An army supply service moves freight across rivers and ravines where the bridge is out. Trucks wait on both banks, and a helicopter is seldom to be had. It needs a heavy-lift cargo multirotor, flown without a crew on board, that shuttles supplies over a gap of about a kilometre.

Freight is packed into a closed box while the aircraft is away, and full and empty boxes are exchanged on the ground. Each bank has a hoist and two people. The aircraft never has to fly without a box. No command may drop the box in flight, but it must come off by hand when the power is dead. The crew needs a key, a stop button and a warning lamp that they can reach from the ground.

This is a mid-priced machine: staying in the air comes before cost, but parts should be plain and replaceable. A small aircraft workshop will build it. It has no composite lay-up, and the volume pays for simple tools only.

| Need | Target or limit |
|---|---|
| Volume | 20 a year |
| Freight | 350 kg; six crates of 600 × 400 × 220 mm |
| Mass with batteries and empty box | 290 kg, so 640 kg at take-off |
| Time in the air, fully loaded | 5 min |
| Room in the field shelter | 6.5 m across, 1.5 m high |
| Loss of any one battery, motor, flight computer or control supply | stays up, fully loaded |
| Setting the aircraft on a box | finds its place from 10 mm off |
| Charging | no tools |
| Weather | rain, −10 to 45 °C |
| Hand controls | standard 22 mm panel units |

**Design reasoning**

## How many rotors lift 640 kg inside 6.5 m

Without lay-up, the frame will be aluminium and the shells plastic, so I expect to overrun the mass budget. I size the drives for 665 kg.

| Choice | At the brief's limits | Result |
|---|---|---|
| Twelve single rotors, 1600 mm, 450 mm between discs | ring radius 2050 / (2 sin 15°) = 3960 mm; 9.5 m across | too wide |
| Four arms, eight coaxial rotors of the same size | 1.5 times the thrust each: 45 × 1.5 = 68 N m in hover | above the motor's 55 N m |
| Six arms, twelve coaxial rotors | 5.7 m across, 45 N m in hover | chosen |
| Legs on the aircraft | must straddle a 990 mm wide box and hold the belly 855 mm up | mass we don't have |
| The box as undercarriage | eight rubber feet; needs the hoist | chosen |

Each arm lifts 665 × 9.81 / 6 = 1090 N. I estimate hover at 2070 rpm and 45 N m a motor, allowing for the upper rotor's wake on the lower; a thrust stand must confirm it.

| Case | Needed | Motor gives |
|---|---|---|
| Hover | 45 N m | 55 N m rated |
| One battery out, ten rotors left | 45 × 12 / 10 = 54 N m on average | 55 N m rated |
| 2600 rpm | 45 × (2600 / 2070)² = 71 N m, 1.58 times the hover thrust | 85 N m peak |

The motors drive directly, with no reducer. At full speed a rotor pulls about 860 N, which is light work for its two 6005 bearings: even one alone may take half its static rating, about 3.3 kN, along the shaft.

## Six batteries, paired across the aircraft

Each 288 V, 10 Ah pack feeds two motors on opposite arms: both upper, or both lower. They turn against each other, so a dead pack leaves lift and yaw balanced. With one out, each remaining motor takes about 50 A, or 100 A a pack against 120 A continuous. On nearly flat packs, at 240 V, this becomes 100 × 288 / 240 = 120 A, with nothing to spare. The charge at which the aircraft must be down has to be worked out before release.

The packs hold 6 × 288 × 10 = 17.3 kWh. Hover takes 12 × 38 A × 288 V = 131 kW. Using 80% of the charge gives 6.3 minutes.

## Getting an arm's moment into the frame

At full thrust a pod pulls 1090 × 1.58 = 1720 N, 1650 mm beyond its socket: 2840 N m. An 80 × 5 mm tube (section modulus 20,800 mm³) sees 136 MPa. Bought carbon tube weighs 3.3 kg an arm; the same tube in aluminium weighs 5.8 kg, or 15 kg more in all.

Each spar is gripped at both ends of a 200 mm length between two saddles, which lie between two 4 mm plates. The saddles stop 0.6 mm apart, so that they clamp. Teeth on their side walls keep them from sliding on each other. Less the pod's own weight and inertia, the couple in the plates is 1460 N × 1.75 m / 0.108 m = 24 kN. Two 8 mm dowels in each saddle take it at 12 kN each, or 240 MPa in shear, so they are hardened. In the plate they bear at about 440 MPa over the 3.4 mm that their rounded ends leave, which asks for 7075 rather than 6061. The M10 bolts stand in clearance holes and only clamp.

One saddle design serves above and below. A dog screw fixes the spar's angle and keeps it in. Its end butts on a stop that carries the electrical socket, so pushing an arm home also plugs it in.

## A coupling that load keeps shut

Four lugs on the box enter four forks under the frame. Tapered tongues and guide rings catch them from 15 mm off. A 16 mm pin passes through each tongue in double shear. If two diagonal pins carried everything, each would take (350 + 53) × 9.81 × 1.58 / 2 = 3120 N, under 8 MPa.

A spring shuts each pin and a solenoid draws it with 14 N. Under even an empty box of about 53 kg a pin carries 130 N, and friction at 0.15 holds it with 20 N at the tongue alone. With the spring's 4 N against it, the solenoid has 10 N to spare: not enough. On the ground the pins hang free, and a handle on the flank draws all four by cable. A gust can unload a pin for a moment, so the cargo board also refuses the command unless all twelve controllers report their motors at rest.

## The box

The polyethylene skin grows several times more than aluminium, so it slides over a welded frame with 8 mm of play at the roof. The frame carries freight, feet and lugs. From 20 to −10 °C the door opening shrinks about 2.3 mm a side against the door; the gap is 5 mm.

The jamb leaves 1130 × 546 mm clear, and the door's gas springs stand 1092 mm apart. Six crates stand two high on 1200 × 600 mm of an 880 × 1260 mm floor. They must be lifted over a 57 mm sill.

## Pieces for twenty aircraft a year

| Family | Material | Process and what it asks |
|---|---|---|
| Frame plates, webs | 7075 | laser cut; the plates are then drilled in a jig |
| Saddles, pod clamps, latch housings | 7075 | milled from plate; alike wherever possible |
| Box lugs, latch pins | stainless steel 304, 420 | turned; lugs then milled, pin shanks hardened and ground |
| Box frame, battery holders | 6061 | sawn stock, drilled in jigs; the box frame is welded |
| Belly, top shell, hatch, fairings, cowls | ABS | vacuum-formed; open shapes with draft |
| Box skin, arm stubs | HDPE, PA6 | rotomoulded shut, then cut open |
| Stops, brackets, cases | PA12 | printed from powder; no tools |
| Ribs, rim flange, gaskets | ABS, foam | laser cut |

Motors, propellers, controllers, packs, spars, solenoids, contactors, hinges, the 22 mm hand controls and the crews' hand-held stop buttons are bought.

## Leads and control

Two DC pairs and two CAN leads run inside each spar. Controllers sit in vented boxes on both sides of each pod, where ducts lead the rotors' wash through their fins. Each pack has a 200 A fuse, a contactor and a lidded box of its own.

Three flight boards each take supply and data from two separate 24 V hubs. Either hub alone is meant to keep the aircraft flying. Key and stop button open both stop chains.

## Assembly and service

The box is finished first and serves as stand and gauge for the belly. The wired frame drops in and is bolted to the latches. Arms are completed on the bench and pushed in. Each socket is tightened with the arm's tip lifted, so that teeth and dowels already bear. Avionics, packs, top shell and hatch follow; propellers go on last.

Four thumb screws free the hatch for charging and for pulling the packs' service plugs. Changing a pack is slower: twelve rim screws and the top shell come off first.

## Check against the brief

| Target | Verdict |
|---|---|
| 350 kg of freight | drives sized for it at 665 kg; to be tested |
| Six crates | met: the stack is 1200 × 600 × 440 mm; the floor has 1260 × 780 mm between the tie-downs, and 659 mm of height under the roof beams' bolts |
| 290 kg empty | missed: about 314 kg estimated, so 640 kg at take-off leaves 326 kg of freight. Question to the supply service: may it take off at 314 + 350 = 664 kg, which the drives are sized for? With 1 kg to spare, the 314 kg must still be confirmed on the scales |
| 5 min loaded | 6.3 min worked out; to be tested |
| 6.5 m across, 1.5 m high | met: 5.7 m and 1.36 m |
| One failure | 54 of 55 N m with a pack out, on average, and the same with a motor out, once its opposite is throttled back; single rotors may need more, so each one's share must be worked out before release. Two flight boards remain of three, and one hub of two; each loss is still to be tested |
| Box held in flight, freed by hand | held by load and interlock; to be tested |
| Boxes exchanged with the hoist | missed: its slings have nothing to take hold of |
| Finds its place from 10 mm | met: 15 mm |
| Charging without tools | four thumb screws; the opening in the top shell, 350 mm wide, clears the charge sockets by 13 mm, where at 330 mm its edge would cover two of them by 1.4 mm; to be tested with the plug |
| Rain, −10 to 45 °C | to be tested, above all the controllers' cooling |
| 22 mm controls, in reach from the ground | met only with the rotors at rest; the controls lie inside the ring of rotors, so once these turn the crew must stop them by radio. Each crew therefore needs a hand-held stop button, not in the model yet, whose coded order reaches both stop receivers and opens both stop chains. It sits under a hinged guard, since a chance press in flight would bring the aircraft down; its range is to be tested |
| Mid price | not costed |

The weak spots are the mass, the short flight and the slow pack change. The aircraft can't stand without a box, and it has no lifting eyes: how the hoist's slings take hold must still be settled and tried. The frame must get eyes that the slings reach from outside, strong enough for 664 kg, since a full box may still hang below. Their size and place have to be worked out and proof-loaded, and their weight saved elsewhere.

Until the eyes and the hand-held stop buttons are in the model that follows, it can't be released.

design.py (build123d, millimetres) builds the pieces and their assembly, and ends with product, the parts list, where each made piece names the folder of its shop programs. Its other words: bodies: what moves as one, the first standing still; joins: how the copies of a body hold; joints: a tree, each at 0 in the pose drawn; stops: copies that meet at the end of a range; loops: pins that close a linkage; springs: their two ends; cables: drawn only; order: each copy with the way it comes from, and how far; show: about six seconds of the product at work; carries: the load of its use; yearly: how many are made in a year; spec: the ratings, loads, sizes and flows of such a product; drives: what moves each axis; tools: tool points with their payload; balances: it walks, flies, swims or balances. Part 1 of 5:

FILE: design.py
"""Heavy-lift cargo multirotor: six arms, twelve coaxial rotors and a freight box on a quick coupling."""

import math
from functools import cache

from build123d import *


# Rotor layout. The nose points to -y; arms and the sectors between them go by their bearing from +x.
ARMS = (30, 90, 150, 210, 270, 330)
SIDE_ARMS, END_ARMS = (30, 150, 210, 330), (90, 270)
SECTORS = (0, 60, 120, 180, 240, 300)
ROTOR_R = 2050  # centre to a rotor axis
ROTOR_GAP = 410
DIHEDRAL = 4
UPPER_BLADES = (167, 19, 63, 47, 3, 59)
LOWER_BLADES = (159, 19, 56, 136, 177, 64)
UPPER_HANDS = (1, -1, 1, -1, 1, -1)  # 1 turns anticlockwise seen from above; each lower rotor turns the other way

# Cargo box
FOOT_D, FOOT_H, FOOT_WEB, FOOT_RECESS = 70, 20, 10, 22
EYE_NUT = (20, 8.5, 20, 8)  # collar across and high, eye, rod
BOX_W, BOX_L, BOX_H, BOX_R, BOX_WALL = 990, 1440, 810, 50, 3
BOX_TOP = FOOT_H + BOX_H
DOOR_L, DOOR_H, DOOR_R, DOOR_Z = 1220, 636, 55, 422  # the opening
DOOR_GAP, DOOR_T, DOOR_OPEN = 5, 2, 100  # the gap takes up the skin's growth with heat; the open door stays 60 clear of the blades
FITTING_Y = 400  # hinges and bolts, each side of the middle
JAMB_T, JAMB_REBATE, JAMB_LIP, JAMB_SIDE, JAMB_HEAD, JAMB_SILL = 15, 6, 45, 30, 35, 34
ANGLE_W, ANGLE_T, ANGLE_L, ANGLE_SCREW_Y = 35, 2, 920, (-40, 40)  # carries the hinges or the keeps
FITTING_SLOT = (9, 5)  # skin and jamb slide on the fittings' screws as they grow
SEAL_IN, SEAL_W, SEAL_T, SEAL_H = 33, 10, 1.5, 7.3  # lip seal, bent as the shut door holds it
DOOR_FRAME, DOOR_FRAME_IN, DOOR_RAIL_WALL, DOOR_RAIL_L, STILE_W = 20, 55, 1.5, 1070, 10
STILE_L = DOOR_H - 2 * DOOR_FRAME_IN
BEAM_W, BEAM_H, BEAM_WALL, ROOF_BEAM_W, ROOF_BEAM_WALL = 30, 60, 2, 40, 3
BEAM_L, CROSS_L, VENT_D = 1270, 880, 4
BEAM_SLEEVE_HOLE, FOOT_HOLE, ROOF_HOLE = 14.5, 24, 20
SKIN_PLAY, ROOF_PAD = 8, (40, 100, 12)  # between frame and roof, and the foam that takes it up
POST_L = BOX_H - 2 * BOX_WALL - 2 * BEAM_H - SKIN_PLAY
FLOOR_BEAM_X = (-400, -135, 135, 400)
TIE_Y = (-560, -150, 150, 560)  # feet below, tie-downs above
FLOOR_T, FLOOR_L, FLOOR_CORNER = 9, 1260, 20
HINGE_L, HINGE_W, HINGE_T, HINGE_BARREL, HINGE_PIN, HINGE_KNUCKLE = 100, 60, 2, 9, 5, 20
HINGE_HOLES = ((12, -38), (12, 0), (12, 38), (23, -22), (23, 22))  # from the pin, and along it
BOLT_CASE, BOLT_HOLES_X, BOLT_HOLES_Y, BOLT_THREAD_L = (38, 26, 12.5), (6, 20), 9, 8
BOLT_L, BOLT_W, BOLT_T, BOLT_Z, BOLT_THROW, BOLT_BEVEL, BOLT_PLAY = 36, 10, 9, 6, 16, 8, 0.1
BOLT_STEM, BOLT_NECK, BOLT_KNOB, BOLT_SPRING = 4, (8, 6), (14, 6), (7, 0.6, 28)  # the spring: across, wire, fitted
KEEP_L, KEEP_W, KEEP_H, KEEP_T, KEEP_POCKET, KEEP_RAMP, KEEP_HOLES = 33, 22, 18, 4, 15, 6, (26, 6)
STRUT_L, STRUT_STROKE, STRUT_ROD, STRUT_TUBE, STRUT_BODY = 365, 150, 6, 15, 180  # gas spring
STRUT_EYE, STRUT_PIN, STRUT_T, STRUT_END, STRUT_PISTON = 12, 6.1, 6, 16, (11, 6)
STRUT_ARM, STUD_D, STUD_X, STUD_THREAD_L = 90, 20, -415, 12  # from the hinge to the door's pivot; the box's pivot
PIVOT_D, PIVOT_L, PIVOT_THREAD_L, PIVOT_NECK, PIVOT_HEAD, PIVOT_SPACER = 6, 12, 9.5, (3.86, 2.4), (10, 4.5, 3), (12, 6.2, 5)

# Coupling
LUG_X, LUG_Y = 175, 300
LUG_D, LUG_FLANGE, LUG_SCREW_Y = 76, 13, 26
CONE_D, CONE_H, CONE_PLAY = 42, 12, 0.3
TONGUE_W, TONGUE_T, LUG_H, LUG_TIP = 34, 12, 85, (11, 16)  # the tip tapers by so much over this height
LEAD_IN = (4, 10)  # on the tongue's flats and in the slot's mouth
LUG_EYE, LUG_LIFT = 18, 0.3  # the eye lies low, so that the box drops no further than this onto the pins
GUIDE_D, GUIDE_SCREW_X, GUIDE_SINK = 76, 30, 11.6
GUIDE_FLANGE, GUIDE_SPIGOT = (92, 3), 6  # the belly lies on the flange; the spigot goes through it to the housing
PIN_D, PIN_PLAY, PIN_Z, PIN_TRAVEL, PIN_NOSE, PIN_LEAD = 16, 0.1, 30, 25, 17.5, 1.5
COLLAR_D, COLLAR_T, PIN_THREAD_L, PIN_RELIEF = 24, 4, 12, 3
FORK_X, FORK_W, FORK_SLOT, FORK_DEPTH, FORK_R = 22, 36, 14, 56, 6
FORK_FOOT, FOOT_R, FORK_TOE, FORK_BOLT_X, FORK_THREAD_L = 10, 5.5, 37, 13, 20
COIL_WALL_X, COIL_WALL_T, COIL_WALL_H = 72, 8, 64
TAB_T, TAB_D, RELEASE_Z, RELEASE_WIRE, RELEASE_SHEATH, SHEATH_SEAT = 2, 18, 57, 1.5, 5, (5.2, 5)  # hand release
WIRE_HOLE = 2.5
SOLENOID_D, SOLENOID_L, SOLENOID_NOSE, PLUNGER_D, PLUNGER_L, PLUNGER_STUD = 38, 60, 16, 12, 79, 10
SPRING_D, SPRING_WIRE, SPRING_COILS, SPRING_FREE = 14, 0.85, 15, 75  # rides on the plunger, 4 N shut and 7.5 N open
SPRING_L = COIL_WALL_X - FORK_X - COLLAR_T - TAB_T
SENSOR_D, SENSOR_X, SENSOR_GAP, SENSOR_L, SENSOR_NUT, SEAT_SENSOR_Z = 8, -14, 1, 32, (13, 4), 44

# Body: every level is an oval, longer than wide by OVAL
BODY_A, BODY_B = 425, 820  # half width and half length at the shoulder
OVAL = BODY_B / BODY_A
BELLY_Z = BOX_TOP + LUG_FLANGE + CONE_H
LATCH_Z = BELLY_Z + GUIDE_SPIGOT
BELLY_A, BELLY_H, BELLY_R, BELLY_WALL = 390, 330, 60, 3
SPAR_HOLE, LUG_HOLE = 86, 77
SPAR_SEAL, END_SEAL_AT = (4.5, 40), 791  # foam tape on each spar where it enters the body
GASKET_T, GASKET_FITTED, GASKET_W, GASKET_IN = 4, 2.7, 12, 0.5
FLANGE_W, FLANGE_T = 16, 3
RIM_SCREW_AT, RIM_SCREW_IN = (12, 38, 68), 29  # degrees round each quarter of the oval; the thin top shell is screwed down
BRACKET_W, BRACKET_T, BRACKET_DROP, BRACKET_PAD, BRACKET_SEAT = 18, 5, 35, 14, 0.2
SERVICE_OPENING, COVER, COVER_T, COVER_R, COVER_SCREW_AT = (180, 720), (240, 780), 2, 30, (106, (-360, -120, 120, 360))
COVER_VENT, COVER_VENT_PITCH, COVER_VENTS = (60, 6), (80, 20), (2, 8)
DOME_Z = BELLY_Z + BELLY_H + GASKET_FITTED
DOME_H, DOME_R, DOME_WALL, SHOULDER_H, SHOULDER_R, DOME_DRAFT = 96, 900, 2.8, 12, 14, 10
LEDGE_A, OPENING_A = 215, 175  # the opening clears the outermost charge sockets by 13
HATCH_GASKET_A, HATCH_GASKET_T, HATCH_GASKET_FITTED = (202, 184), 3, 2
HATCH_A, HATCH_DOME_A, HATCH_H, HATCH_LEAN = 208, 176, 68, 70  # the crown leans toward the nose
HATCH_SCREW_AT = (145, 245)
BOND, EDGE_BREAK, RUNNING_PLAY = 0.2, 0.5, 0.04  # glue line; chamfer; inside bought units

# Hand controls on the belly's far flank, in IEC 60947-5-1 panel holes of 22 mm
PANEL_HOLE, PANEL_T, PANEL_Z, PANEL_PITCH, HANDLE_Z = 22.5, 3.1, 1125, 60, 930
PANEL_BARREL, PANEL_COLLAR, PANEL_NUT, PANEL_PEG, PANEL_NOTCH = (22, 16), 29.5, (27, 5), (3, 11.2), 3.2
CONTACT_CARRIER, CONTACT_BLOCK, CONTACT_DEPTH, CONTACT_POLES = (30, 30, 6), (20, 38), 47, 5
KEY_COLLAR_H, KEY_BOW = 9, (24, 32)
STOP_COLLAR_H, STOP_HEAD, STOP_RISE, STOP_STEM, STOP_TRAVEL = 11, (40, 19), 39, 18, 5
LAMP_H, LAMP_DEPTH = 12, 42
HANDLE_COLLAR_H, HANDLE_DEPTH, HANDLE_STEM, HANDLE_BAR, HANDLE_OUT = 4, 56, 8, (12, 70), 24

# Centre frame
FRAME_Z = 1012  # height of the spars' axes in the middle of their sockets
SOCKET_R, SOCKET_L, SOCKET_W, SOCKET_H = 300, 200, 118, 52
SOCKET_LAND, SOCKET_WAIST, SOCKET_WALL, SOCKET_CORNER = 26, 100, 7, 11
SOCKET_BOLT_X, SOCKET_BOLT_Y, SOCKET_BOLT_SINK = 87, 48, 11.6
SOCKET_DOWEL, SOCKET_DOWEL_Y, DOWEL_PLAY = (8, 18), 32, 0.1  # two in each half, hardened, take the arm's moment into its plate
DOWEL_PRESS = 0.02  # their holes in the socket are reamed so much under size, so that every m6 dowel is tight
DOWEL_LEAD, DOWEL_END_R = (1.6, 15), 0.6  # a hardened dowel's lead, long and in degrees, and its struck end
TOOTH_L, TOOTH_H, TOOTH_ROOT_R = 30, 5, 4  # on each side wall; it keeps the halves from sliding on each other as the arm lifts
TOOTH_PLAY, TOOTH_BACK_PLAY = 0.2, 1  # between the flanks that bear, and behind a tooth
DOG_X, DOG_SCREW, DOG_POINT, DOG_CLEAR = 91, (10, 20), (7, 5), 0.6  # clocks the spar and keeps it in; its shoulder stays off the tube
CLAMP_GAP = 0.3  # each half stops this short of the spar's axis
PLATE_T, PLATE_R, PLATE_FLAT = 4, 406, 62
PLATE_TOP = FRAME_Z - SOCKET_H
DECK_TOP = FRAME_Z + SOCKET_H + PLATE_T
FORK_H = PLATE_TOP - PLATE_T - LATCH_Z
WEB_X, WEB_L, WEB_RELIEF, TAB_L, TAB_Y, TAB_PLAY = 366, 220, 0.4, 30, 70, 0.25  # the webs leave the bolts' force to the sockets
SLEEVE_D, SLEEVE_WALL = 14, 2.5
DECK_EDGE = ((265, 385), (185, 625), (42, 625), (42, 425))  # a quarter, beyond the side sockets
DECK_WELL, DECK_WINDOW, WINDOW_RIM, WINDOW_R = 190, (175, 325), 8, 12
PLATE_HOLE_R, PLATE_HOLE_D, PLATE_WINDOW, WEB_HOLE_D = 120, 60, (130, 70), 54
PRESS_NUT_D, PRESS_NUT_H, PRESS_NUT_HOLE, PRESS_NUT_SHANK = 17.4, 7.5, 14, 3

# Plug and socket at each arm's root
ARM_PLUG_D, ARM_PLUG_L, ARM_PLUG_NOSE, ARM_PLUG_FLAT, ARM_SOCKET_L, ARM_SOCKET_EARS = 56, 30, (44, 14), 3, 34, 35
PLUG_BUSH_L, PLUG_PLAY = 25, 0.3
ARM_STOP, ARM_STOP_FOOT, ARM_STOP_SCREW = (8, 88, 42), (32, 7), (-22, 36)  # wall: thick, wide, above the axis

# Power channel in each sector
CHANNEL_T, CHANNEL_WALL, CHANNEL_H, CHANNEL_R = 4, 2, 80, 5
LUG_CRADLE, LUG_CRADLE_WALL = 16, 2  # from the front wall; it keeps a motor lug from turning with its screw
CHANNEL_EDGE = ((172, 40), (331, 40), (331, -60), (250, -60), (230, -40), (172, -40))
CHANNEL_LID_SCREWS = ((326, 35), (326, -55), (177, -36), (177, 36))
CONTACTOR_AT, CONTACTOR_D, CONTACTOR_H, CONTACTOR_POLES, CONTACTOR_EARS = (289, 11), 50, 55, 14, 31
TERMINAL_Z, POLE_H, POLE_D = CHANNEL_T + CONTACTOR_H, 4, 16
BAR_T, BAR_W, BAR_REACH, BAR_LEADS = 5, 16, 26, 23
FUSE_PITCH, FUSE_D, FUSE_L, FUSE_BLADE = 56, 18, 30, (14, 2)
INSULATOR_H, INSULATOR_FLATS, INSULATOR_SEAT, INSULATOR_STUD = 60, 17, (12, 1), 8
CABLE_LUGS = {1.5: (10, 0.8, 4, 18, 6), 10: (12, 2, 8, 27, 5), 25: (14, 3, 11, 33, 6)}  # by mm2: palm wide and thick, barrel, length, screw
PACK_LEAD, MOTOR_LEAD, PHASE_LEAD, SIGNAL_LEAD, THIN_LEAD, LEAD_PLAY = 10, 7, 5, 4, 3, 1
PRECHARGE_AT, PRECHARGE, PRECHARGE_JACKS = (289, -42), (34, 26, 22), ((0, 6), (10, -4))
COIL_LEADS, COIL_LEAD_Z = (12, 18), 20

# Battery deck
RAIL_L, RAIL_W, RAIL_T, RAIL_SCREW_X = 490, 20, 12, 215
PACK_W, PACK_L, PACK_H, PACK_X, PACK_PITCH = 190, 227, 155, 145, 240  # two layers of eighty 21700 cells
RAIL_Y = tuple(k * PACK_PITCH / 2 for k in (-3, -1, 1, 3))
PLUG, PLUG_Z, PLUG_POLES, PLUG_SEAT = (24, 44, 36), 85, (12, -5, -14), 8  # poles: plus, and two returns
TRAY_T, TRAY_R, TRAY_LIP, TRAY_L, TRAY_PLAY = 2, 2, 25, 750, 0.5
TRAY_VENT = (44, 150)
PAD_T, PAD_FITTED, PAD_L, HOLDER_W, HOLDER_T = 5, 3.5, 700, 25, 10
SERVICE_PLUG, SERVICE_AT, CHARGE_SOCKET, CHARGE_AT = (18, 50, 30), (-73, -22), (26, 8), (-73, 30)  # on top, under the hatch
PLUG_LATCH, PACK_EDGE, STRAP, STRAP_X = (3, 1.5, 12), 6, (20, 130, 20, 3), 40
PACK_Z = DECK_TOP + RAIL_T + TRAY_T
DECK_POST_D, DECK_POST_H, DECK_POST_STUD, DECK_POST_NECK, DECK_POST_THREAD = 12, PACK_H + PAD_FITTED, 13, (6.2, 2), 14
DECK_POST_PILOT, TRAY_HOLE = (9.5, 1.8), 10
TOMMY_D, TOMMY_Z = 4, 130
BRIDGE_Z = DECK_TOP + RAIL_T + DECK_POST_PILOT[1] + DECK_POST_H
BRIDGE_T, BRIDGE_W, BRIDGE_L, LEAD_HOLE = 2, 84, 744, 16
ANTENNA_D, ANTENNA_H, ANTENNA_Y, RADIO_Y, STOP_Y, UNDER_SCREWS = 70, 24, 300, 225, 165, 20
RADIO, AERIAL_H = (60, 56, 20), 56

# Avionics
CASE_Y, CASE_L, CASE_W, CASE_H, CASE_WALL, CASE_R = -475, 222, 72, 30, 2.5, 5
BOARD_Z, BOSS_D, PLUG_WINDOW = 9, 7, (38, 10)
BUFFER_D, BUFFER_H, BUFFER_X, BUFFER_Y, BUFFER_STUD, BUFFER_THREAD_L = 15, 15, 122, 24, 10, 4
LID_T, LID_SCREW_X, LID_SCREW_Y = 2, 106, 31
BOARD_T, PILOT_D = 1.6, 2.3
FLIGHT_BOARD, FLIGHT_HOLES, FLIGHT_PITCH = (60, 56), (26, 24), 68
FLIGHT_PLUGS = ((-10, 21), (10, 21))  # supply and CAN from each hub
SIGNAL_BOARD, SIGNAL_HOLES, SIGNAL_Y = (76, 104), (34, 48), 56
INLET_PORTS, HEAVY_PORT = ((-23, 45), (-12, 45)), (18, 45)  # converter and backup battery; cargo board or radar
NODE_PORTS = tuple((x, y) for y in (23, 12, 1, -10) for x in (-24, -8, 8, 24))
ANTENNA_PORT, RADIO_PORT, STOP_PORT, FLIGHT_PORTS, PACK_PORTS, ARM_PORTS = 0, 3, 4, (1, 2, 7), (12, 8, 11), (13, 5, 6, 14, 10, 9)
CHARGE_PORT = 15  # feeds the backup battery's charger
RUN_PORTS = tuple((8 * k, -30) for k in range(-3, 4))  # six contactors and the lamp
SWITCH_PORTS = ((-8, -42), (8, -42))  # key and stop button
CARGO_BOARD, CARGO_HOLES = (100, 80), (46, 36)
STANDOFF_H, STANDOFF_FLATS, STANDOFF_THREAD_L = 15, 5.5, 6
CARGO_PLUGS, CARGO_INLET, CARGO_LEAD_X = (22, 31), (-41, 0), -72
GROMMET_D, GROMMET_BORE, GROMMET_LIP = 19, 8, 2.5
CONVERTER_AT, CONVERTER = (115, 500), (120, 70, 36)
BACKUP_AT, BACKUP = (-115, -575), (80, 60, 44)
RADAR_AT, RADAR = (115, -595), (80, 28, 84)
EAR_T, EAR_L, JACK_D, JACK_H, UNIT_THREAD_L = 3, 7, 7, 5, 10  # ears, sockets and tapped holes of the bought units
CONVERTER_JACKS = ((-20, 0), (20, 0))
BACKUP_JACKS = (*CONVERTER_JACKS, (0, 0))  # an outlet for each hub, and the charger's inlet

# Arm, measured along its own axis from the aircraft's centre line
SPAR_D, SPAR_WALL, SPAR_FROM, SPAR_L, SPAR_LEAD = 80, 5, 190, 1820, 1.5
IN_SPAR, CAN_IN_SPAR, BUSH_D, BUSH_T = 14, 5, 72, 10  # motor leads and CAN leads lie so far off the axis
FAIRING_FROM, FAIRING_L, FAIRING_ROOT, FAIRING_TIP = 640, 1226, 88, 49.5  # half widths
FAIRING_WALL, FAIRING_DRAFT, FAIRING_SEAM = 1.5, 2, 0.16
END_BOTTOM, END_SEAM, END_CROWN = 138, 142, 177.5  # at nose and tail the fairing is cut back this far, to meet the belly
RIB_T, RIB_AT, RIB_RIM, RIB_HOLES = 4, (190, 700, 1216), 8, 8
LOCK_AT, LOCK_TILT = 14, 10  # thumb screw: from the fairing's root, degrees above its seam
LOCK_PLATE, LOCK_PLATE_T, LOCK_HOLE = 26, 2, 9
STUB_WALL, STUB_SPIGOT, STUB_GAP, STUB_PLAY = 2.5, 32, 1, 0.7
STUB_RIM = 5  # radius of the edge that lies on the belly
STUB = (  # station; from and to across the arm; bottom and top; fullness
    (320, -165, 300, -140, 122, 3.2),
    (400, -150, 300, -142, 122, 3.2),
    (470, -130, 285, -140, 118, 3.1),
    (510, -116, 242, -131, 112, 2.9),
    (545, -105, 178, -117, 103, 2.6),
    (580, -96, 124, -102, 95, 2.3),
    (610, -91, 98, -91, 89, 2.1),
    (FAIRING_FROM - STUB_GAP, -88, 88, -85, 85, 2),
)

# Pod, measured from its centre; the neck and the side boxes follow the arm's slope
POD_D, POD_H, POD_EDGE, POD_MOUTH, COWL_WALL, COWL_SEAM = 170, 138, 8, 133, 2, 0.2
COWL_DRAFT = 3  # away from the seam
NECK_D, NECK_END, THROAT_W, THROAT_H, THROAT_R = 104, -187, 128, 118, 10
SIDE_BOX, SIDE_BOX_X, SIDE_BOX_R = (176, 218, 102), -74, 10
VENT_L, VENT_W, VENT_PITCH, VENTS = 34, 6, (42, 20), (3, 4)
DUCT, DUCT_R, DUCT_AT, DUCT_PITCH, DUCTS = (32, 18), 8, (-78, 89), 36, 3  # the rotors' wash goes down through the fins
CLAMP_X, CLAMP_T, CLAMP_H, CLAMP_EAR, CLAMP_BOLT_Z = (-140, -60), 20, 110, 20, 49
CLAMP_BACK, CLAMP_R, CLAMP_SCREW_Z, CLAMP_THREAD_L, CLAMP_DOWEL = 80, 3.5, 33, 11, (6, 12)
CHEEK_Y, CHEEK_T, CHEEK_H, CHEEK_NOTCH = 44, 5, 66, (-22, 40)
MOUNT_D, MOUNT_T, MOUNT_Z, MOUNT_BORE, MOUNT_STEP = 136, 8, 70, 36, (104, 3)
RIDGE_L, RIDGE_W, RIDGE_H, RIDGE_R, RIDGE_SCREW = 84, 12, 23, 3, (28, 57)
ESC, ESC_SCREW_X, COWL_SCREW_X = (144, 56, 54), 38, 66
ESC_FINS, ESC_FIN, ESC_FIN_PITCH = 26, (1.5, 22), 4.5
ESC_BOSS = SIDE_BOX[1] / 2 - COWL_WALL - CHEEK_Y - CHEEK_T

# Motor, from its mounting face, and propeller
MOTOR_D, MOTOR_H, MOTOR_FOOT_D, MOTOR_BOLTS = 156, 112, 96, 70
MOTOR_FINS, MOTOR_FIN, MOTOR_FIN_GAP, MOTOR_THREAD_L = 18, (30, 3), 2, 15
BELL_FROM, BELL_WALL, BELL_CAP, BELL_EDGE, BELL_VENT = 28, 4, 8, 7, 22
BELL_GROOVES, BELL_PITCH, BELL_GROOVE = 11, 5.5, (3, 2.5)
BELL_WINDOWS, BELL_WINDOW, BELL_WINDOW_Z = 18, (16, 5), 100.5
SHAFT_D, BEARING_D, BEARING_W, BEARING_Z, TUBE_D = 25, 47, 12, (16, 86), 60  # 6005 bearings
STATOR_D, STATOR_Z, STATOR_H, SLOTS, POLES = 138, 67, 50, 24, 28
STATOR_YOKE_D, STATOR_SLOT, COIL_W, AIR_GAP, MAGNET = 84, 3, 8, 0.7, (5, 12)
PROP_D, HUB_D, HUB_T, HUB_BORE, HUB_BOLTS, HUB_PLATE_D, HUB_PLATE_T = 1600, 76, 16, 20, 40, 72, 4
PROP_SEAT = ROTOR_GAP / 2 - HUB_T / 2 - MOUNT_Z - MOUNT_T
BLADE = (  # radius, chord, thickness, twist, sweep, rise, share of aerofoil
    (26, 48, 13, 0, 0, 0, 0),
    (70, 62, 14, 0, 0, 0, 0),
    (115, 74, 15, 12, -3, -2, 0.5),
    (170, 108, 14, 22, -12, -9, 1),
    (230, 126, 13, 23, -18, -12, 1),
    (330, 118, 11, 17, -14, -6, 1),
    (500, 94, 8, 11, -7, 0, 1),
    (660, 70, 6, 8, -2, 3, 1),
    (755, 55, 5, 7, 0, 4, 1),
    (778, 48, 4.5, 7, -1, -1, 1),
    (PROP_D / 2, 16, 3, 7, -10, -24, 1),
)
BLADE_TIP = (742, 760, 775, 788)  # the sections stand closer where the tip droops

# Metric fasteners: clearance hole, and head or nut sizes (across, high, key).
# Each screw that goes into a metal thread has a locking patch (DIN 267-28)
CLEAR = {3: 3.2, 4: 4.5, 5: 5.5, 6: 6.6, 8: 9, 10: 11}
PITCH = {3: 0.5, 4: 0.7, 5: 0.8, 6: 1, 8: 1.25, 10: 1.5}
TAP_DRILL = {3: 2.5, 4: 3.3, 5: 4.2, 6: 5, 8: 6.8, 10: 8.5}
INSERT_D, INSERT_L = 6, 8  # heat-set, M5
CLINCH_NUT, CLINCH_SHANK = (7.9, 2), (5.4, 0.9)  # M4
RIVET_NUT_HOLE, RIVET_NUT_D, RIVET_NUT_HEAD, RIVET_NUT_NECK, RIVET_NUT_THREAD = 7, 6.9, (7.9, 0.6), 5.6, 5.5  # M5, reduced head
SHORT_RIVET_NUT, LONG_RIVET_NUT = 11.9, 14
HEADS = {
    "ISO4762": {4: (7, 4, 3), 6: (10, 6, 5), 8: (13, 8, 6), 10: (16, 10, 8)},
    "ISO7380": {3: (5.7, 1.65, 2), 4: (7.6, 2.2, 2.5), 5: (9.5, 2.75, 3), 6: (10.5, 3.3, 4), 8: (14, 4.4, 5)},
    "ISO10642": {3: (6.72, 1.86, 2), 5: (11.2, 3.1, 3), 6: (13.44, 3.72, 4)},
}
LOCK_NUTS = {3: (5.5, 2.4, 4), 4: (7, 3.2, 5)}  # across flats, high, with the collar
SPRING_WASHERS = {5: (11, 1.2), 6: (14, 1.5)}  # DIN 6796, pressed flat
TAPPING_SCREW, THUMB_HEAD, SHORT_THUMB, LONG_THUMB = (2.9, 9.5, 5.5, 2.4), (20, 4), 16, 20

SLOPE = math.tan(math.radians(DIHEDRAL))
ARM_Z = FRAME_Z - SOCKET_R * SLOPE
POD_Z = ARM_Z + ROTOR_R * SLOPE
TILT = Rot(0, -DIHEDRAL, 0)
UP = (Align.CENTER, Align.CENTER, Align.MIN)
DOWN = (Align.CENTER, Align.CENTER, Align.MAX)
BOTH = (1, -1)
CORNERS = ((1, 1), (-1, 1), (-1, -1), (1, -1))
FLIP = Rot(180, 0, 0)
TO_X, TO_Y = Rot(0, 90, 0), Rot(-90, 0, 0)  # turn a piece's z to x, or to y


def four(x, y):
    return [(i * x, j * y) for i, j in CORNERS]


def turned(bearing, x, y=0):
    """Where a point of an arm or a sector lies in plan."""
    point = Vector(x, y).rotate(Axis.Z, bearing)
    return point.X, point.Y


def sloped(x, z):
    """Where a point that follows the arm's slope lies in the pod's side view."""
    return turned(DIHEDRAL, x, z)


# Hole patterns that several pieces share. In the door's plane x points up and z outward.
DOOR_PLANE = Plane((-BOX_W / 2, 0, DOOR_Z), x_dir=(0, 0, 1), z_dir=(-1, 0, 0)).location
HINGE_X = (DOOR_H - DOOR_GAP) / 2
BOLT_X = DOOR_GAP - DOOR_H / 2
FIXED_LEAF_HOLES = [(HINGE_X + x, s * FITTING_Y + y) for s in BOTH for x, y in HINGE_HOLES]
MOVING_LEAF_HOLES = [(HINGE_X - x, s * FITTING_Y + y) for s in BOTH for x, y in HINGE_HOLES]
BOLT_THREADS = [(-x, s * BOLT_HOLES_Y) for x in BOLT_HOLES_X for s in BOTH]
BOLT_SCREWS = [(BOLT_X - x, s * FITTING_Y + y) for s in BOTH for x, y in BOLT_THREADS]
KEEP_SCREWS = [(-DOOR_H / 2 - KEEP_HOLES[0], s * FITTING_Y + k * KEEP_HOLES[1]) for s in BOTH for k in BOTH]
FITTING_SCREWS = FIXED_LEAF_HOLES + KEEP_SCREWS
ANGLE_NUTS = [(abs(x) - DOOR_H / 2, y) for x, y in FITTING_SCREWS]
ANGLE_SCREWS = [(s * (DOOR_H + ANGLE_W) / 2, y) for s in BOTH for y in ANGLE_SCREW_Y]
FEET = [(s * FLOOR_BEAM_X[-1], y) for s in BOTH for y in TIE_Y]
LUGS = four(LUG_X, LUG_Y)
LUG_SCREWS = [(x, y + s * LUG_SCREW_Y) for x, y in LUGS for s in BOTH]
GUIDE_SCREWS = [(x + s * GUIDE_SCREW_X, y) for x, y in LUGS for s in BOTH]
COVER_SCREWS = [(s * COVER_SCREW_AT[0], y) for s in BOTH for y in COVER_SCREW_AT[1]]
FORK_BOLTS = [(x + s * FORK_BOLT_X, y) for x, y in LUGS for s in BOTH]
SOCKET_BOLTS = [turned(a, SOCKET_R + x, y) for a in ARMS for x, y in four(SOCKET_BOLT_X, SOCKET_BOLT_Y)]
SOCKET_DOWELS = [(s * SOCKET_BOLT_X, SOCKET_DOWEL_Y) for s in BOTH]
PLATE_DOWELS = [turned(a, SOCKET_R + x, y) for a in ARMS for x, y in SOCKET_DOWELS]
DOG_SCREWS = [turned(a, SOCKET_R - DOG_X) for a in ARMS]
ROOT_X, ROOT_Z = turned(DIHEDRAL, SPAR_FROM)
ROOT_FACE = Pos(0, 0, ARM_Z + ROOT_Z - PLATE_TOP) * TILT  # the spar's end, from the foot of its stop
ARM_STOP_HOLES = [(ARM_STOP_SCREW[0], s * ARM_STOP_SCREW[1]) for s in BOTH]
ARM_STOP_SCREWS = [turned(a, ROOT_X + x, y) for a in ARMS for x, y in ARM_STOP_HOLES]
ARM_SOCKET_HOLES = [(0, s * ARM_SOCKET_EARS) for s in BOTH]
IN_POLE, OUT_POLE = ((CONTACTOR_AT[0], CONTACTOR_AT[1] + s * CONTACTOR_POLES) for s in BOTH)
BAR_THREADS = [(-BAR_REACH, 0), (-BAR_REACH, -BAR_LEADS)]
INSULATORS = [(OUT_POLE[0] + x - FUSE_PITCH, OUT_POLE[1] + y) for x, y in BAR_THREADS]
INSULATOR_STUDS = [turned(a, x, y) for a in SECTORS for x, y in INSULATORS]
CHANNEL_HOLES = [(x + s * reach, y) for (x, y), reach in ((CONTACTOR_AT, CONTACTOR_EARS), (PRECHARGE_AT, PRECHARGE[0] / 2 + EAR_L)) for s in BOTH]
CHANNEL_SCREWS = [turned(a, x, y) for a in SECTORS for x, y in CHANNEL_HOLES]
UNDER_HOLES = [(s * UNDER_SCREWS, 0) for s in BOTH]
PACK_SOCKETS = (Pos(-PACK_W / 2, 0, PLUG_Z) * Rot(0, 0, 180), Pos(*SERVICE_AT, PACK_H) * TO_X.inverse())
RAIL_SCREWS = [(s * RAIL_SCREW_X, y) for y in RAIL_Y for s in BOTH]
HOLDER_POSTS = [(s * PACK_X, y) for s in BOTH for y in RAIL_Y]
BRIDGE_POSTS = [(0, y) for y in RAIL_Y]
HATCH_SCREWS = four(*HATCH_SCREW_AT)
BRIDGE_UNITS = [s * y for y in (ANTENNA_Y, RADIO_Y, STOP_Y) for s in BOTH]
SIGNAL_STANDOFFS = [(x, s * SIGNAL_Y + y) for s in BOTH for x, y in four(*SIGNAL_HOLES)]
BUFFERS = [(x, CASE_Y + y) for x, y in four(BUFFER_X, BUFFER_Y)]
CONVERTERS = [(s * CONVERTER_AT[0], CONVERTER_AT[1]) for s in BOTH]
DECK_UNITS = [*((at, CONVERTER) for at in CONVERTERS), (BACKUP_AT, BACKUP), (RADAR_AT, RADAR)]
DECK_UNIT_SCREWS = [(x + s * (size[0] / 2 + EAR_L), y) for (x, y), size in DECK_UNITS for s in BOTH]
FLIGHT_X = (-FLIGHT_PITCH, 0, FLIGHT_PITCH)
FLIGHT_SCREWS = [(at + x, y) for at in FLIGHT_X for x, y in four(*FLIGHT_HOLES)]
CHEEK_SCREWS = [sloped(x, s * CLAMP_SCREW_Z) for x in CLAMP_X for s in BOTH]
ESC_SCREWS = [sloped(SIDE_BOX_X + s * ESC_SCREW_X, 0) for s in BOTH]
MOTOR_HOLES = [turned(45 + 90 * k, MOTOR_BOLTS / 2) for k in range(4)]
HUB_HOLES = [turned(60 * k, HUB_BOLTS / 2) for k in range(6)]
DUCT_CENTRES = [(DUCT_AT[0] + (k - (DUCTS - 1) / 2) * DUCT_PITCH, DUCT_AT[1]) for k in range(DUCTS)]

# The gas springs' pivots, in the door's plane. At their full length the springs stop the open door.
STILE_Y = DOOR_RAIL_L / 2 + STILE_W
EYE_OFFSET = (PIVOT_L + PIVOT_SPACER[2]) / 2
STRUT_Y = STILE_Y + EYE_OFFSET
STUD_L = BEAM_L / 2 - STRUT_Y - EYE_OFFSET
DOOR_PIVOT = (HINGE_X - STRUT_ARM, -DOOR_T - DOOR_FRAME / 2)
OPEN_OUT, OPEN_UP = turned(DOOR_OPEN, DOOR_PIVOT[1] - HINGE_BARREL / 2, -STRUT_ARM)
STUD_IN = BOX_W / 2 + STUD_X
BOX_PIVOT = (HINGE_X + OPEN_UP - math.sqrt(STRUT_L**2 - (OPEN_OUT + HINGE_BARREL / 2 + STUD_IN) ** 2), -STUD_IN)
STRUT_TRAVEL = STRUT_L - math.dist(DOOR_PIVOT, BOX_PIVOT)


# Shapes that pieces are cut from


def drawn_out(solid, stretch, lean=0):
    """Stretches a round body along y into an oval one; with lean it shifts toward the nose as it rises."""
    return solid.transform_geometry(Matrix([[1, 0, 0, 0], [0, stretch, -lean, 0], [0, 0, 1, 0], [0, 0, 0, 1]]))


def oval(section, side_wall, end_wall):
    return drawn_out(Solid.revolve(Plane.XZ * section, 360, Axis.Z), (BODY_B - end_wall) / (BODY_A - side_wall))


def eased(rows, stations):
    """Rows at the given stations, on smooth curves through the listed rows."""
    rates = [[(v - u) / (b[0] - a[0]) for u, v in zip(a, b)] for a, b in zip(rows, rows[1:])]
    inner = [[2 * p * q / (p + q) if p * q > 0 else 0 for p, q in zip(a, b)] for a, b in zip(rates, rates[1:])]
    slopes = [rates[0], *inner, rates[-1]]
    result = []
    for x in stations:
        k = max(i for i in range(len(rows) - 1) if rows[i][0] <= x)
        step = rows[k + 1][0] - rows[k][0]
        t = (x - rows[k][0]) / step
        weights = ((1 + 2 * t) * (1 - t) ** 2, t * t * (3 - 2 * t), t * (1 - t) ** 2 * step, t * t * (t - 1) * step)
        result.append([sum(w * v for w, v in zip(weights, values)) for values in zip(*rows[k : k + 2], *slopes[k : k + 2])])
    return result


def closed_curve(points):
    return Wire(Edge.make_spline([Vector(p) for p in points], periodic=True, parameters=list(range(len(points) + 1))))


def drilled_depth(d, depth):
    return depth + 2.5 * PITCH[d]


def blind_thread(d, depth):
    """The room of a blind tapped hole, from z = 0 down."""
    with BuildPart() as room:
        Cylinder(d / 2, depth, align=DOWN)
        Cylinder(TAP_DRILL[d] / 2, drilled_depth(d, depth), align=DOWN)
    return room.part


def door_outline(inset):
    with BuildSketch() as outline:
        RectangleRounded(DOOR_H - 2 * inset, DOOR_L - 2 * inset, DOOR_R - inset)
    return outline.sketch


def box_body(wall=0, past=0):
    """The front half of the cargo box, standing on z = 0."""
    with BuildPart() as body:
        with Locations((0, past, wall)):
            Box(BOX_W - 2 * wall, BOX_L / 2 - wall + past, BOX_H - 2 * wall, align=(Align.CENTER, Align.MAX, Align.MIN))
        fillet([e for e in body.edges() if e.center().Y < -BOX_R], BOX_R - wall)
    return body.part


@cache
def belly_body(wall=0, past=0):
    lean = (BODY_A - BELLY_A) / BELLY_H
    with BuildSketch() as section:
        foot, rim = (BELLY_A - wall + lean * wall, wall), (BODY_A - wall + lean * past, BELLY_H + past)
        Polygon((0, wall), foot, rim, (0, rim[1]), align=None)
        fillet(section.vertices().group_by(Axis.Y)[0].sort_by(Axis.X)[-1], BELLY_R - wall)
    return oval(section.face(), wall, wall)


@cache
def dome_body(wall=0, past=0):
    """The top shell, from its rim at z = 0: a short drafted shoulder, an arc, and a flat ledge for the hatch."""
    lean = math.tan(math.radians(DOME_DRAFT))
    with BuildLine() as crown:
        RadiusArc((BODY_A - lean * SHOULDER_H, SHOULDER_H), (LEDGE_A, DOME_H), -DOME_R)
    centre, top = crown.edge().arc_center, DOME_H - wall
    side = BODY_A - wall * math.hypot(1, lean)
    with BuildSketch() as section:
        Polygon((0, -past), (side + lean * past, -past), (side - lean * top, top), (0, top), align=None)
        with Locations(centre):
            Circle(DOME_R - wall, mode=Mode.INTERSECT)
        fillet([v for v in section.vertices() if v.X > 0 and v.Y > 0], SHOULDER_R - wall)
    return oval(section.face(), wall, 1.1 * wall)


def pierced(body, origin, direction):
    """Where a ray leaves a body: the point, and the outward normal there."""
    return max(body.find_intersection_points(Axis(origin, direction)), key=lambda hit: hit[0].dot(Vector(direction)))


def on_flank(y, z):
    """A control's seat on the belly's far flank; x points down and z out."""
    point, normal = pierced(belly_body(), (0, y, z - BELLY_Z), (1, 0, 0))
    return Plane(point, x_dir=Vector(0, 1, 0).cross(normal), z_dir=normal).location


@cache
def rim_seat(angle):
    """A bracket's frame inside the belly's rim, x outward; its screw's seat on the top shell in that frame; the wall's lean."""
    side, end = BODY_A - BELLY_WALL, BODY_B - BELLY_WALL
    c, s = turned(angle, 1)
    frame = Pos(side * c, end * s) * Rot(0, 0, math.degrees(math.atan2(side * s, end * c)))
    point, normal = pierced(dome_body(DOME_WALL, DOME_WALL), (frame * Pos(-RIM_SCREW_IN, 0, 1)).position, (0, 0, 1))
    out = Plane(frame).x_dir
    seat = Pos(-RIM_SCREW_IN, 0, point.Z + GASKET_FITTED) * Rot(0, math.degrees(math.atan2(normal.dot(out), normal.Z)), 0)
    return frame, seat * Pos(0, 0, DOME_WALL), (BODY_A - BELLY_A) / BELLY_H * frame.position.dot(out) / side


def rim_frames(angle):
    """The four like places round the rim, at its level."""
    frame = rim_seat(angle)[0]
    (x, y, _), out = frame.position, Plane(frame).x_dir
    return [Plane((i * x, j * y, BELLY_Z + BELLY_H), x_dir=(i * out.X, j * out.Y, 0), z_dir=(0, 0, 1)).location for i, j in CORNERS]


def fitting_slots():
    with BuildSketch() as slots, Locations(*FITTING_SCREWS):
        SlotOverall(*FITTING_SLOT, rotation=90)
    return slots.sketch


def hatch_body(grown=0):
    """The crown of the hatch, from z = 0."""
    half = HATCH_DOME_A + grown
    with BuildSketch() as section:
        with BuildLine():
            Polyline((0, HATCH_H), (0, 0), (half, 0))
            TangentArc((0, HATCH_H), (half, 0), tangent=(1, 0))
        make_face()
    round_crown = Solid.revolve(Plane.XZ * section.face(), 360, Axis.Z)
    return drawn_out(round_crown, (HATCH_DOME_A * OVAL + grown) / half, HATCH_LEAN / HATCH_H)


def fairing_width(x):
    """Half width of the fairing, x from its root."""
    return FAIRING_ROOT + (FAIRING_TIP - FAIRING_ROOT) * x / FAIRING_L


def lens(half, inset=0, whole=True):
    """The fairing's section: two arcs that meet at the seam with draft; or the upper one alone."""
    drop = half * math.tan(math.radians(FAIRING_DRAFT))
    radius = math.hypot(half, drop) - inset
    edge = math.sqrt(radius**2 - drop**2)
    with BuildSketch() as section:
        with BuildLine():
            ThreePointArc((edge, 0), (0, radius - drop), (-edge, 0))
            if whole:
                ThreePointArc((-edge, 0), (0, drop - radius), (edge, 0))
            else:
                Line((-edge, 0), (edge, 0))
        make_face()
    return section.face()


def fairing_body(start, end, inset=0, whole=True):
    return Solid.make_loft([Plane.YZ.offset(x) * lens(fairing_width(x), inset, whole).outer_wire() for x in (start, end)], ruled=True)


def lock_plane():
    """Where the thumb screw meets the fairing, x from the fairing's root; z points out."""
    drop = fairing_width(LOCK_AT) * math.tan(math.radians(FAIRING_DRAFT))
    radius = math.hypot(fairing_width(LOCK_AT), drop)
    taper = math.degrees(math.atan2(FAIRING_ROOT - FAIRING_TIP, FAIRING_L))
    return Pos(LOCK_AT, 0, -drop) * Rot(LOCK_TILT - 90, 0, 0) * Pos(0, 0, radius) * Rot(0, taper, 0)


def stub_flare(wall=0):
    """The flared root of a side arm, in the arm's coordinates; the room inside starts further in."""
    first, last, count = STUB[0][0] + STUB_WALL - wall, STUB[-1][0] - wall, 16
    sections = []
    for x, y0, y1, z0, z1, fullness in eased(STUB, [first + (last - first) * k / count for k in range(count + 1)]):
        ahead = eased(STUB, [x + 1])[0]
        y0, y1, z0, z1 = (v + s * wall * math.hypot(1, w - v) for v, w, s in zip((y0, y1, z0, z1), ahead[1:], BOTH * 2))
        points = []
        for k in range(24):
            c, s = math.cos(k * math.pi / 12), math.sin(k * math.pi / 12)
            reach = (abs(c) ** fullness + abs(s) ** fullness) ** (-1 / fullness)
            points.append((x, (y0 + y1) / 2 + (y1 - y0) / 2 * c * reach, (z0 + z1) / 2 + (z1 - z0) / 2 * s * reach))
        sections.append(closed_curve(points))
    return Solid.make_loft(sections)


def arm_frame(bearing):
    return Rot(0, 0, bearing) * Pos(0, 0, ARM_Z) * TILT


@cache
def pod_half(wall=0, past=0):
    """One side of the pod, from its seam at y = 0; x runs along the arm, so the drum leans."""
    high, drop = POD_H / 2 - wall, POD_D * math.tan(math.radians(COWL_DRAFT))
    with BuildPart() as drum:
        with BuildSketch(Plane.YZ):
            Polygon((0, -high), (POD_D, drop - high), (POD_D, high - drop), (0, high), align=None)
        extrude(amount=POD_D, both=True)
        Cylinder(POD_D / 2 - wall, POD_H, mode=Mode.INTERSECT)
        fillet([e for e in drum.edges() if e.center().Y > 1], POD_EDGE - wall)
    with BuildPart() as half:
        add(TILT.inverse() * drum.part)
        for (length, width, height), radius in ((SIDE_BOX, SIDE_BOX_R), ((SIDE_BOX[0], THROAT_W, THROAT_H), THROAT_R)):
            with BuildPart(mode=Mode.PRIVATE) as block:
                with BuildSketch(Plane.ZX), Locations((0, SIDE_BOX_X)):
                    Rectangle(height - 2 * wall, length - 2 * wall)
                extrude(amount=width / 2 - wall, taper=COWL_DRAFT)
                fillet([e for e in block.edges() if e.center().Y > 1], radius - wall)
            add(block.part)
        with BuildSketch(Plane.YZ.offset(SIDE_BOX_X)):
            Circle(NECK_D / 2 - wall)
            split(bisect_by=Plane.YZ)
        extrude(amount=NECK_END - past - SIDE_BOX_X)
    return half.part


def box_tube(width, height, wall, length):
    """A rectangular tube along y, standing on z = 0."""
    with BuildPart() as tube:
        with BuildSketch(Plane.XZ), Locations((0, height / 2)):
            Rectangle(width, height)
            Rectangle(width - 2 * wall, height - 2 * wall, mode=Mode.SUBTRACT)
        extrude(amount=length / 2, both=True)
    return tube.part


def hexagon_edge(bearings=ARMS):
    return [turned(a, PLATE_R, s * PLATE_FLAT) for a in bearings for s in (-1, 1)]


def frame_slots():
    """What both frame plates take: the webs' tabs and the coupling's bolts."""
    with BuildSketch() as slots:
        with PolarLocations(WEB_X + PLATE_T / 2, len(SECTORS)), Locations((0, TAB_Y), (0, -TAB_Y)):
            Rectangle(PLATE_T + TAB_PLAY, TAB_L + TAB_PLAY)
        with Locations(*FORK_BOLTS):
            Circle(CLEAR[8] / 2)
    return slots.sketch


KEY_SEAT, STOP_SEAT, LAMP_SEAT = (on_flank(k * PANEL_PITCH, PANEL_Z) for k in (-1, 0, 1))
HANDLE_SEAT = on_flank(0, HANDLE_Z)
PANEL_SEATS = (KEY_SEAT, STOP_SEAT, LAMP_SEAT, HANDLE_SEAT)
RIM_SCREWS = [frame * rim_seat(angle)[1] for angle in RIM_SCREW_AT for frame in rim_frames(angle)]


# Cargo box


@cache
def make_box_front():
    door = Pos(0, 0, -FOOT_H) * DOOR_PLANE
    with BuildPart() as shell:
        add(box_body())
        add(box_body(BOX_WALL, BOX_WALL), mode=Mode.SUBTRACT)
        with BuildSketch(Plane(door)):
            add(door_outline(0))
            add(fitting_slots())
        extrude(amount=-2 * BOX_WALL, mode=Mode.SUBTRACT)
        for points, z, d in ((FEET, 0, FOOT_HOLE), (LUG_SCREWS, BOX_H, ROOF_HOLE)):
            with Locations(*((x, y, z) for x, y in points)):
                Cylinder(d / 2, 4 * BOX_WALL, mode=Mode.SUBTRACT)
    return shell.part


@cache
def make_box_rear():
    with BuildPart() as shell:
        add(make_box_front())
        mirror(about=Plane.XZ, mode=Mode.REPLACE)
    return shell.part


@cache
def make_cross_member():
    with BuildPart() as member:
        add(box_tube(BEAM_W, BEAM_H, BEAM_WALL, CROSS_L))
    return member.part


@cache
def make_floor_beam():
    with BuildPart() as beam:
        add(box_tube(BEAM_W, BEAM_H, BEAM_WALL, BEAM_L))
        with Locations(*((0, y) for y in TIE_Y)):
            Hole(CLEAR[8] / 2)
            Cylinder(BEAM_SLEEVE_HOLE / 2, BEAM_WALL, align=UP, mode=Mode.SUBTRACT)
    return beam.part


@cache
def make_roof_beam():
    with BuildPart() as beam:
        add(box_tube(ROOF_BEAM_W, BEAM_H, ROOF_BEAM_WALL, BEAM_L))
        with Locations(*((0, y, BEAM_H) for x, y in LUG_SCREWS if x > 0)):
            Hole(CLEAR[8] / 2)
            Hole(BEAM_SLEEVE_HOLE / 2, ROOF_BEAM_WALL)
    return beam.part


def sleeve(d, wall, length):
    with BuildPart() as tube:
        Cylinder(d / 2, length, align=UP)
        Hole(d / 2 - wall)
    return tube.part


@cache
def make_foot_sleeve():
    """Takes the bolt's force past the skin and across the hollow beam."""
    return sleeve(SLEEVE_D, SLEEVE_WALL, BOX_WALL + BEAM_H - BEAM_WALL)


@cache
def make_lug_sleeve():
    """The lug stands on two of these, and not on the skin."""
    return sleeve(SLEEVE_D, SLEEVE_WALL, BOX_WALL + SKIN_PLAY + BEAM_H - ROOF_BEAM_WALL)


@cache
def make_roof_pad():
    """Drawn free: it presses the roof up against a lug's flange, and seals round the sleeves."""
    with BuildPart() as pad:
        with BuildSketch():
            Rectangle(*ROOF_PAD[:2])
            with Locations(*((0, s * LUG_SCREW_Y) for s in BOTH)):
                Circle(SLEEVE_D / 2, mode=Mode.SUBTRACT)
        extrude(amount=ROOF_PAD[2])
    return pad.part


@cache
def make_strut_stud():
    """Welded to a post; its free end, at z = 0, takes a gas spring's pivot."""
    with BuildPart() as stud:
        Cylinder(STUD_D / 2, STUD_L, align=DOWN)
        add(blind_thread(5, STUD_THREAD_L), mode=Mode.SUBTRACT)
    return stud.part


@cache
def make_box_post():
    with BuildPart() as post:
        add(box_tube(BEAM_W, BEAM_H, BEAM_WALL, POST_L))
        Cylinder(VENT_D / 2, 4 * BEAM_WALL, mode=Mode.SUBTRACT)  # lets the air out in welding
    return post.part


@cache
def make_floor():
    with BuildPart() as floor:
        with BuildSketch():
            RectangleRounded(CROSS_L, FLOOR_L, FLOOR_CORNER)
            with Locations(*FEET):
                Circle(CLEAR[8] / 2, mode=Mode.SUBTRACT)
        extrude(amount=FLOOR_T)
    return floor.part


@cache
def make_jamb():
    """Welded inside the opening; the seal shuts on its rebate."""
    with BuildPart() as jamb:
        with BuildSketch():
            with Locations(((JAMB_HEAD - JAMB_SILL) / 2, 0)):
                RectangleRounded(DOOR_H + JAMB_HEAD + JAMB_SILL, DOOR_L + 2 * JAMB_SIDE, DOOR_R)
            add(door_outline(JAMB_LIP), mode=Mode.SUBTRACT)
            add(fitting_slots(), mode=Mode.SUBTRACT)
            with Locations(*ANGLE_SCREWS):
                Circle(PILOT_D / 2, mode=Mode.SUBTRACT)
        extrude(amount=-JAMB_T)
        extrude(door_outline(0), amount=-JAMB_REBATE, mode=Mode.SUBTRACT)
    return jamb.part

@cache
def make_jamb_angle():
    """Holds hinges or keeps as far apart as the door's, in heat and cold; only its middle is fast to the jamb."""
    with BuildPart() as angle:
        Box(ANGLE_W, ANGLE_L, ANGLE_T, align=(Align.MIN, Align.CENTER, Align.MIN))
        Box(ANGLE_T, ANGLE_L, ANGLE_W, align=(Align.MIN, Align.CENTER, Align.MIN))
        with Locations(*((ANGLE_W / 2, y) for y in ANGLE_SCREW_Y)):
            Hole(CLEAR[3] / 2)
        with Locations(*ANGLE_NUTS):
            Hole(CLINCH_SHANK[0] / 2)
    return angle.part


@cache
def make_door():
    with BuildPart() as door:
        with BuildSketch():
            add(door_outline(DOOR_GAP))
            with Locations(*MOVING_LEAF_HOLES, *BOLT_SCREWS):
                Circle(CLEAR[4] / 2, mode=Mode.SUBTRACT)
        extrude(amount=DOOR_T)
    return door.part


@cache
def make_door_rail():
    with BuildPart() as rail:
        add(box_tube(DOOR_FRAME, DOOR_FRAME, DOOR_RAIL_WALL, DOOR_RAIL_L))
        with Locations((0, 0, DOOR_FRAME)):
            Hole(VENT_D / 2, DOOR_RAIL_WALL)  # lets the air out in welding
    return rail.part


@cache
def make_door_stile():
    """A bar on edge, along x, tapped for a gas spring's pivot."""
    with BuildPart() as stile:
        Box(STILE_L, STILE_W, DOOR_FRAME, align=UP)
        with Locations(Pos(DOOR_PIVOT[0], 0, DOOR_FRAME / 2) * Rot(90, 0, 0)):
            Hole(5 / 2)
    return stile.part


# Coupling

LUG_EYE_Z = LUG_FLANGE + CONE_H + GUIDE_SPIGOT + PIN_Z + LUG_LIFT - (LUG_EYE - PIN_D + PIN_PLAY) / 2
LUG_PROFILE = (  # radius, height
    (LUG_D / 2, 0),
    (LUG_D / 2, LUG_FLANGE),
    (CONE_D / 2, LUG_FLANGE),
    (TONGUE_W / 2, LUG_FLANGE + CONE_H),
    (TONGUE_W / 2, LUG_H - LUG_TIP[1]),
    (TONGUE_W / 2 - LUG_TIP[0], LUG_H),
)


@cache
def make_box_lug():
    """Its point finds the guide ring from 15 aside, and the latch pin goes through the tongue's eye."""
    flat, root = TONGUE_T / 2, LUG_FLANGE + CONE_H
    with BuildPart() as lug:
        with BuildSketch(Plane.XZ):
            Polygon((0, 0), *LUG_PROFILE, (0, LUG_H), align=None)
        revolve(axis=Axis.Z)
        with BuildSketch(Plane.XZ):
            Polygon((flat, root), (TONGUE_W, root), (TONGUE_W, LUG_H), (flat - LEAD_IN[0], LUG_H), (flat, LUG_H - LEAD_IN[1]), align=None)
            mirror(about=Plane.YZ)
        extrude(amount=TONGUE_W, both=True, mode=Mode.SUBTRACT)
        with Locations((0, 0, LUG_EYE_Z)):
            Cylinder(LUG_EYE / 2, LUG_D, rotation=(0, 90, 0), mode=Mode.SUBTRACT)
        with Locations(*((0, s * LUG_SCREW_Y) for s in BOTH)):
            Hole(8 / 2)
    return lug.part


@cache
def make_guide_ring():
    """Lies between lug and latch housing, metal on metal, so the belly's thickness has no say in the pin's height."""
    r, flange, bore, top = GUIDE_D / 2, GUIDE_FLANGE[0] / 2, TONGUE_W / 2 + CONE_PLAY, CONE_H + GUIDE_SPIGOT
    with BuildPart() as ring:
        with BuildSketch(Plane.XZ):
            Polygon(
                (CONE_D / 2 + CONE_PLAY, 0), (r, 0), (r, CONE_H - GUIDE_FLANGE[1]), (flange, CONE_H - GUIDE_FLANGE[1]), (flange, CONE_H),
                (r, CONE_H), (r, top), (bore, top), (bore, CONE_H), align=None,
            )
        revolve(axis=Axis.Z)
        with Locations(*(Pos(s * GUIDE_SCREW_X, 0) * FLIP for s in BOTH)):
            CounterSinkHole(CLEAR[5] / 2, GUIDE_SINK / 2, counter_sink_angle=90)
    return ring.part


def latch_housing_profile():
    end, mouth = COIL_WALL_X + COIL_WALL_T, FORK_SLOT / 2 + LEAD_IN[0]
    with BuildSketch() as profile:
        Polygon(
            (-FORK_TOE, 0), (end, 0), (end, COIL_WALL_H), (COIL_WALL_X, COIL_WALL_H), (COIL_WALL_X, FORK_FOOT), (FORK_X, FORK_FOOT),
            (FORK_X, FORK_H), (-FORK_X, FORK_H), (-FORK_X, FORK_FOOT), (-FORK_TOE, FORK_FOOT), align=None,
        )
        fillet([v for v in profile.vertices() if v.X > -FORK_TOE and round(v.Y) == FORK_FOOT], FOOT_R)
        Rectangle(FORK_SLOT, 2 * FORK_DEPTH, mode=Mode.SUBTRACT)
        Polygon((-mouth, 0), (mouth, 0), (FORK_SLOT / 2, LEAD_IN[1]), (-FORK_SLOT / 2, LEAD_IN[1]), align=None, mode=Mode.SUBTRACT)
        fillet([v for v in profile.vertices() if round(v.Y) == FORK_DEPTH], FORK_R)
    return profile.face()


@cache
def make_latch_housing():
    """A fork that holds the pin in double shear, with a wall for the solenoid and the release cable's sheath."""
    with BuildPart() as housing:
        with BuildSketch(Plane.XZ):
            add(latch_housing_profile())
        extrude(amount=FORK_W / 2, both=True)
        with Locations((-FORK_X, 0, PIN_Z)):  # the pin's bore, and in line with it the solenoid's thread
            Cylinder(PIN_D / 2, FORK_X + COIL_WALL_X + COIL_WALL_T, rotation=(0, 90, 0), align=UP, mode=Mode.SUBTRACT)
        with Locations((SENSOR_X, 0, PIN_Z)):
            Cylinder(SENSOR_D / 2, FORK_W, rotation=(-90, 0, 0), align=UP, mode=Mode.SUBTRACT)
        with Locations((-FORK_X, 0, SEAT_SENSOR_Z)):
            Cylinder(SENSOR_D / 2, FORK_X, rotation=(0, 90, 0), align=UP, mode=Mode.SUBTRACT)
        with Locations(Pos(COIL_WALL_X + COIL_WALL_T, 0, RELEASE_Z) * TO_X):
            CounterBoreHole(WIRE_HOLE / 2, SHEATH_SEAT[0] / 2, SHEATH_SEAT[1], COIL_WALL_T)
            with Locations((0, 0, -SHEATH_SEAT[1])):  # the drill's point
                Cone(0, SHEATH_SEAT[0] / 2, 0.3 * SHEATH_SEAT[0], align=DOWN, mode=Mode.SUBTRACT)
        with Locations(*((s * GUIDE_SCREW_X, 0) for s in BOTH)):
            Cylinder(5 / 2, FORK_FOOT + FOOT_R, align=UP, mode=Mode.SUBTRACT)
        with Locations(*((s * FORK_BOLT_X, 0, FORK_H) for s in BOTH)):
            add(blind_thread(8, FORK_THREAD_L), mode=Mode.SUBTRACT)
    return housing.part


@cache
def make_latch_pin():
    """Along z, from the collar's shoulder down to the nose."""
    with BuildPart() as pin:
        Cylinder((PIN_D - PIN_PLAY) / 2, FORK_X + PIN_NOSE, align=DOWN)
        chamfer(pin.edges().group_by(Axis.Z)[0], PIN_LEAD)
        with Locations((0, 0, -PIN_RELIEF / 2)):  # a round relief for the grinding wheel
            Torus(PIN_D / 2, PIN_RELIEF / 2, mode=Mode.SUBTRACT)
        Cylinder(COLLAR_D / 2, COLLAR_T, align=UP)
        with Locations((0, 0, COLLAR_T)):
            add(blind_thread(6, PIN_THREAD_L), mode=Mode.SUBTRACT)
    return pin.part


@cache
def make_release_tab():
    """Clamped between pin and plunger. The release wire's nipple pulls it; under the solenoid it slides along the wire."""
    reach = RELEASE_Z - PIN_Z
    with BuildPart() as tab:
        with BuildSketch():
            with Locations((-reach / 2, 0)):
                SlotCenterToCenter(reach, TAB_D)
            Circle(CLEAR[6] / 2, mode=Mode.SUBTRACT)
            with Locations((-reach, 0)):
                Circle(WIRE_HOLE / 2, mode=Mode.SUBTRACT)
        extrude(amount=TAB_T)
    return tab.part


@cache
def make_latch_spring():
    with BuildPart() as spring:
        Cylinder(SPRING_D / 2, SPRING_L, align=UP)
        Hole(SPRING_D / 2 - SPRING_WIRE)
    return spring.part




@cache
def make_lower_plate():
    with BuildPart() as plate:
        with BuildSketch() as outline:
            Polygon(*hexagon_edge(), align=None)
            fillet(outline.vertices(), WINDOW_R)
            add(frame_slots(), mode=Mode.SUBTRACT)
            with PolarLocations(SOCKET_R, len(ARMS), ARMS[0]):
                RectangleRounded(*PLATE_WINDOW, WINDOW_R, mode=Mode.SUBTRACT)
            with PolarLocations(PLATE_HOLE_R, len(ARMS), ARMS[0]):
                Circle(PLATE_HOLE_D / 2, mode=Mode.SUBTRACT)
            for points, d in (
                (SOCKET_BOLTS, PRESS_NUT_HOLE),
                ([(CARGO_LEAD_X, 0)], LEAD_HOLE),
                (PLATE_DOWELS, SOCKET_DOWEL[0] + DOWEL_PLAY),
                (INSULATOR_STUDS, 5),
                (CHANNEL_SCREWS + ARM_STOP_SCREWS, 4),
                (four(*CARGO_HOLES), 3),
            ):
                with Locations(*points):
                    Circle(d / 2, mode=Mode.SUBTRACT)
        extrude(amount=PLATE_T)
    return plate.part
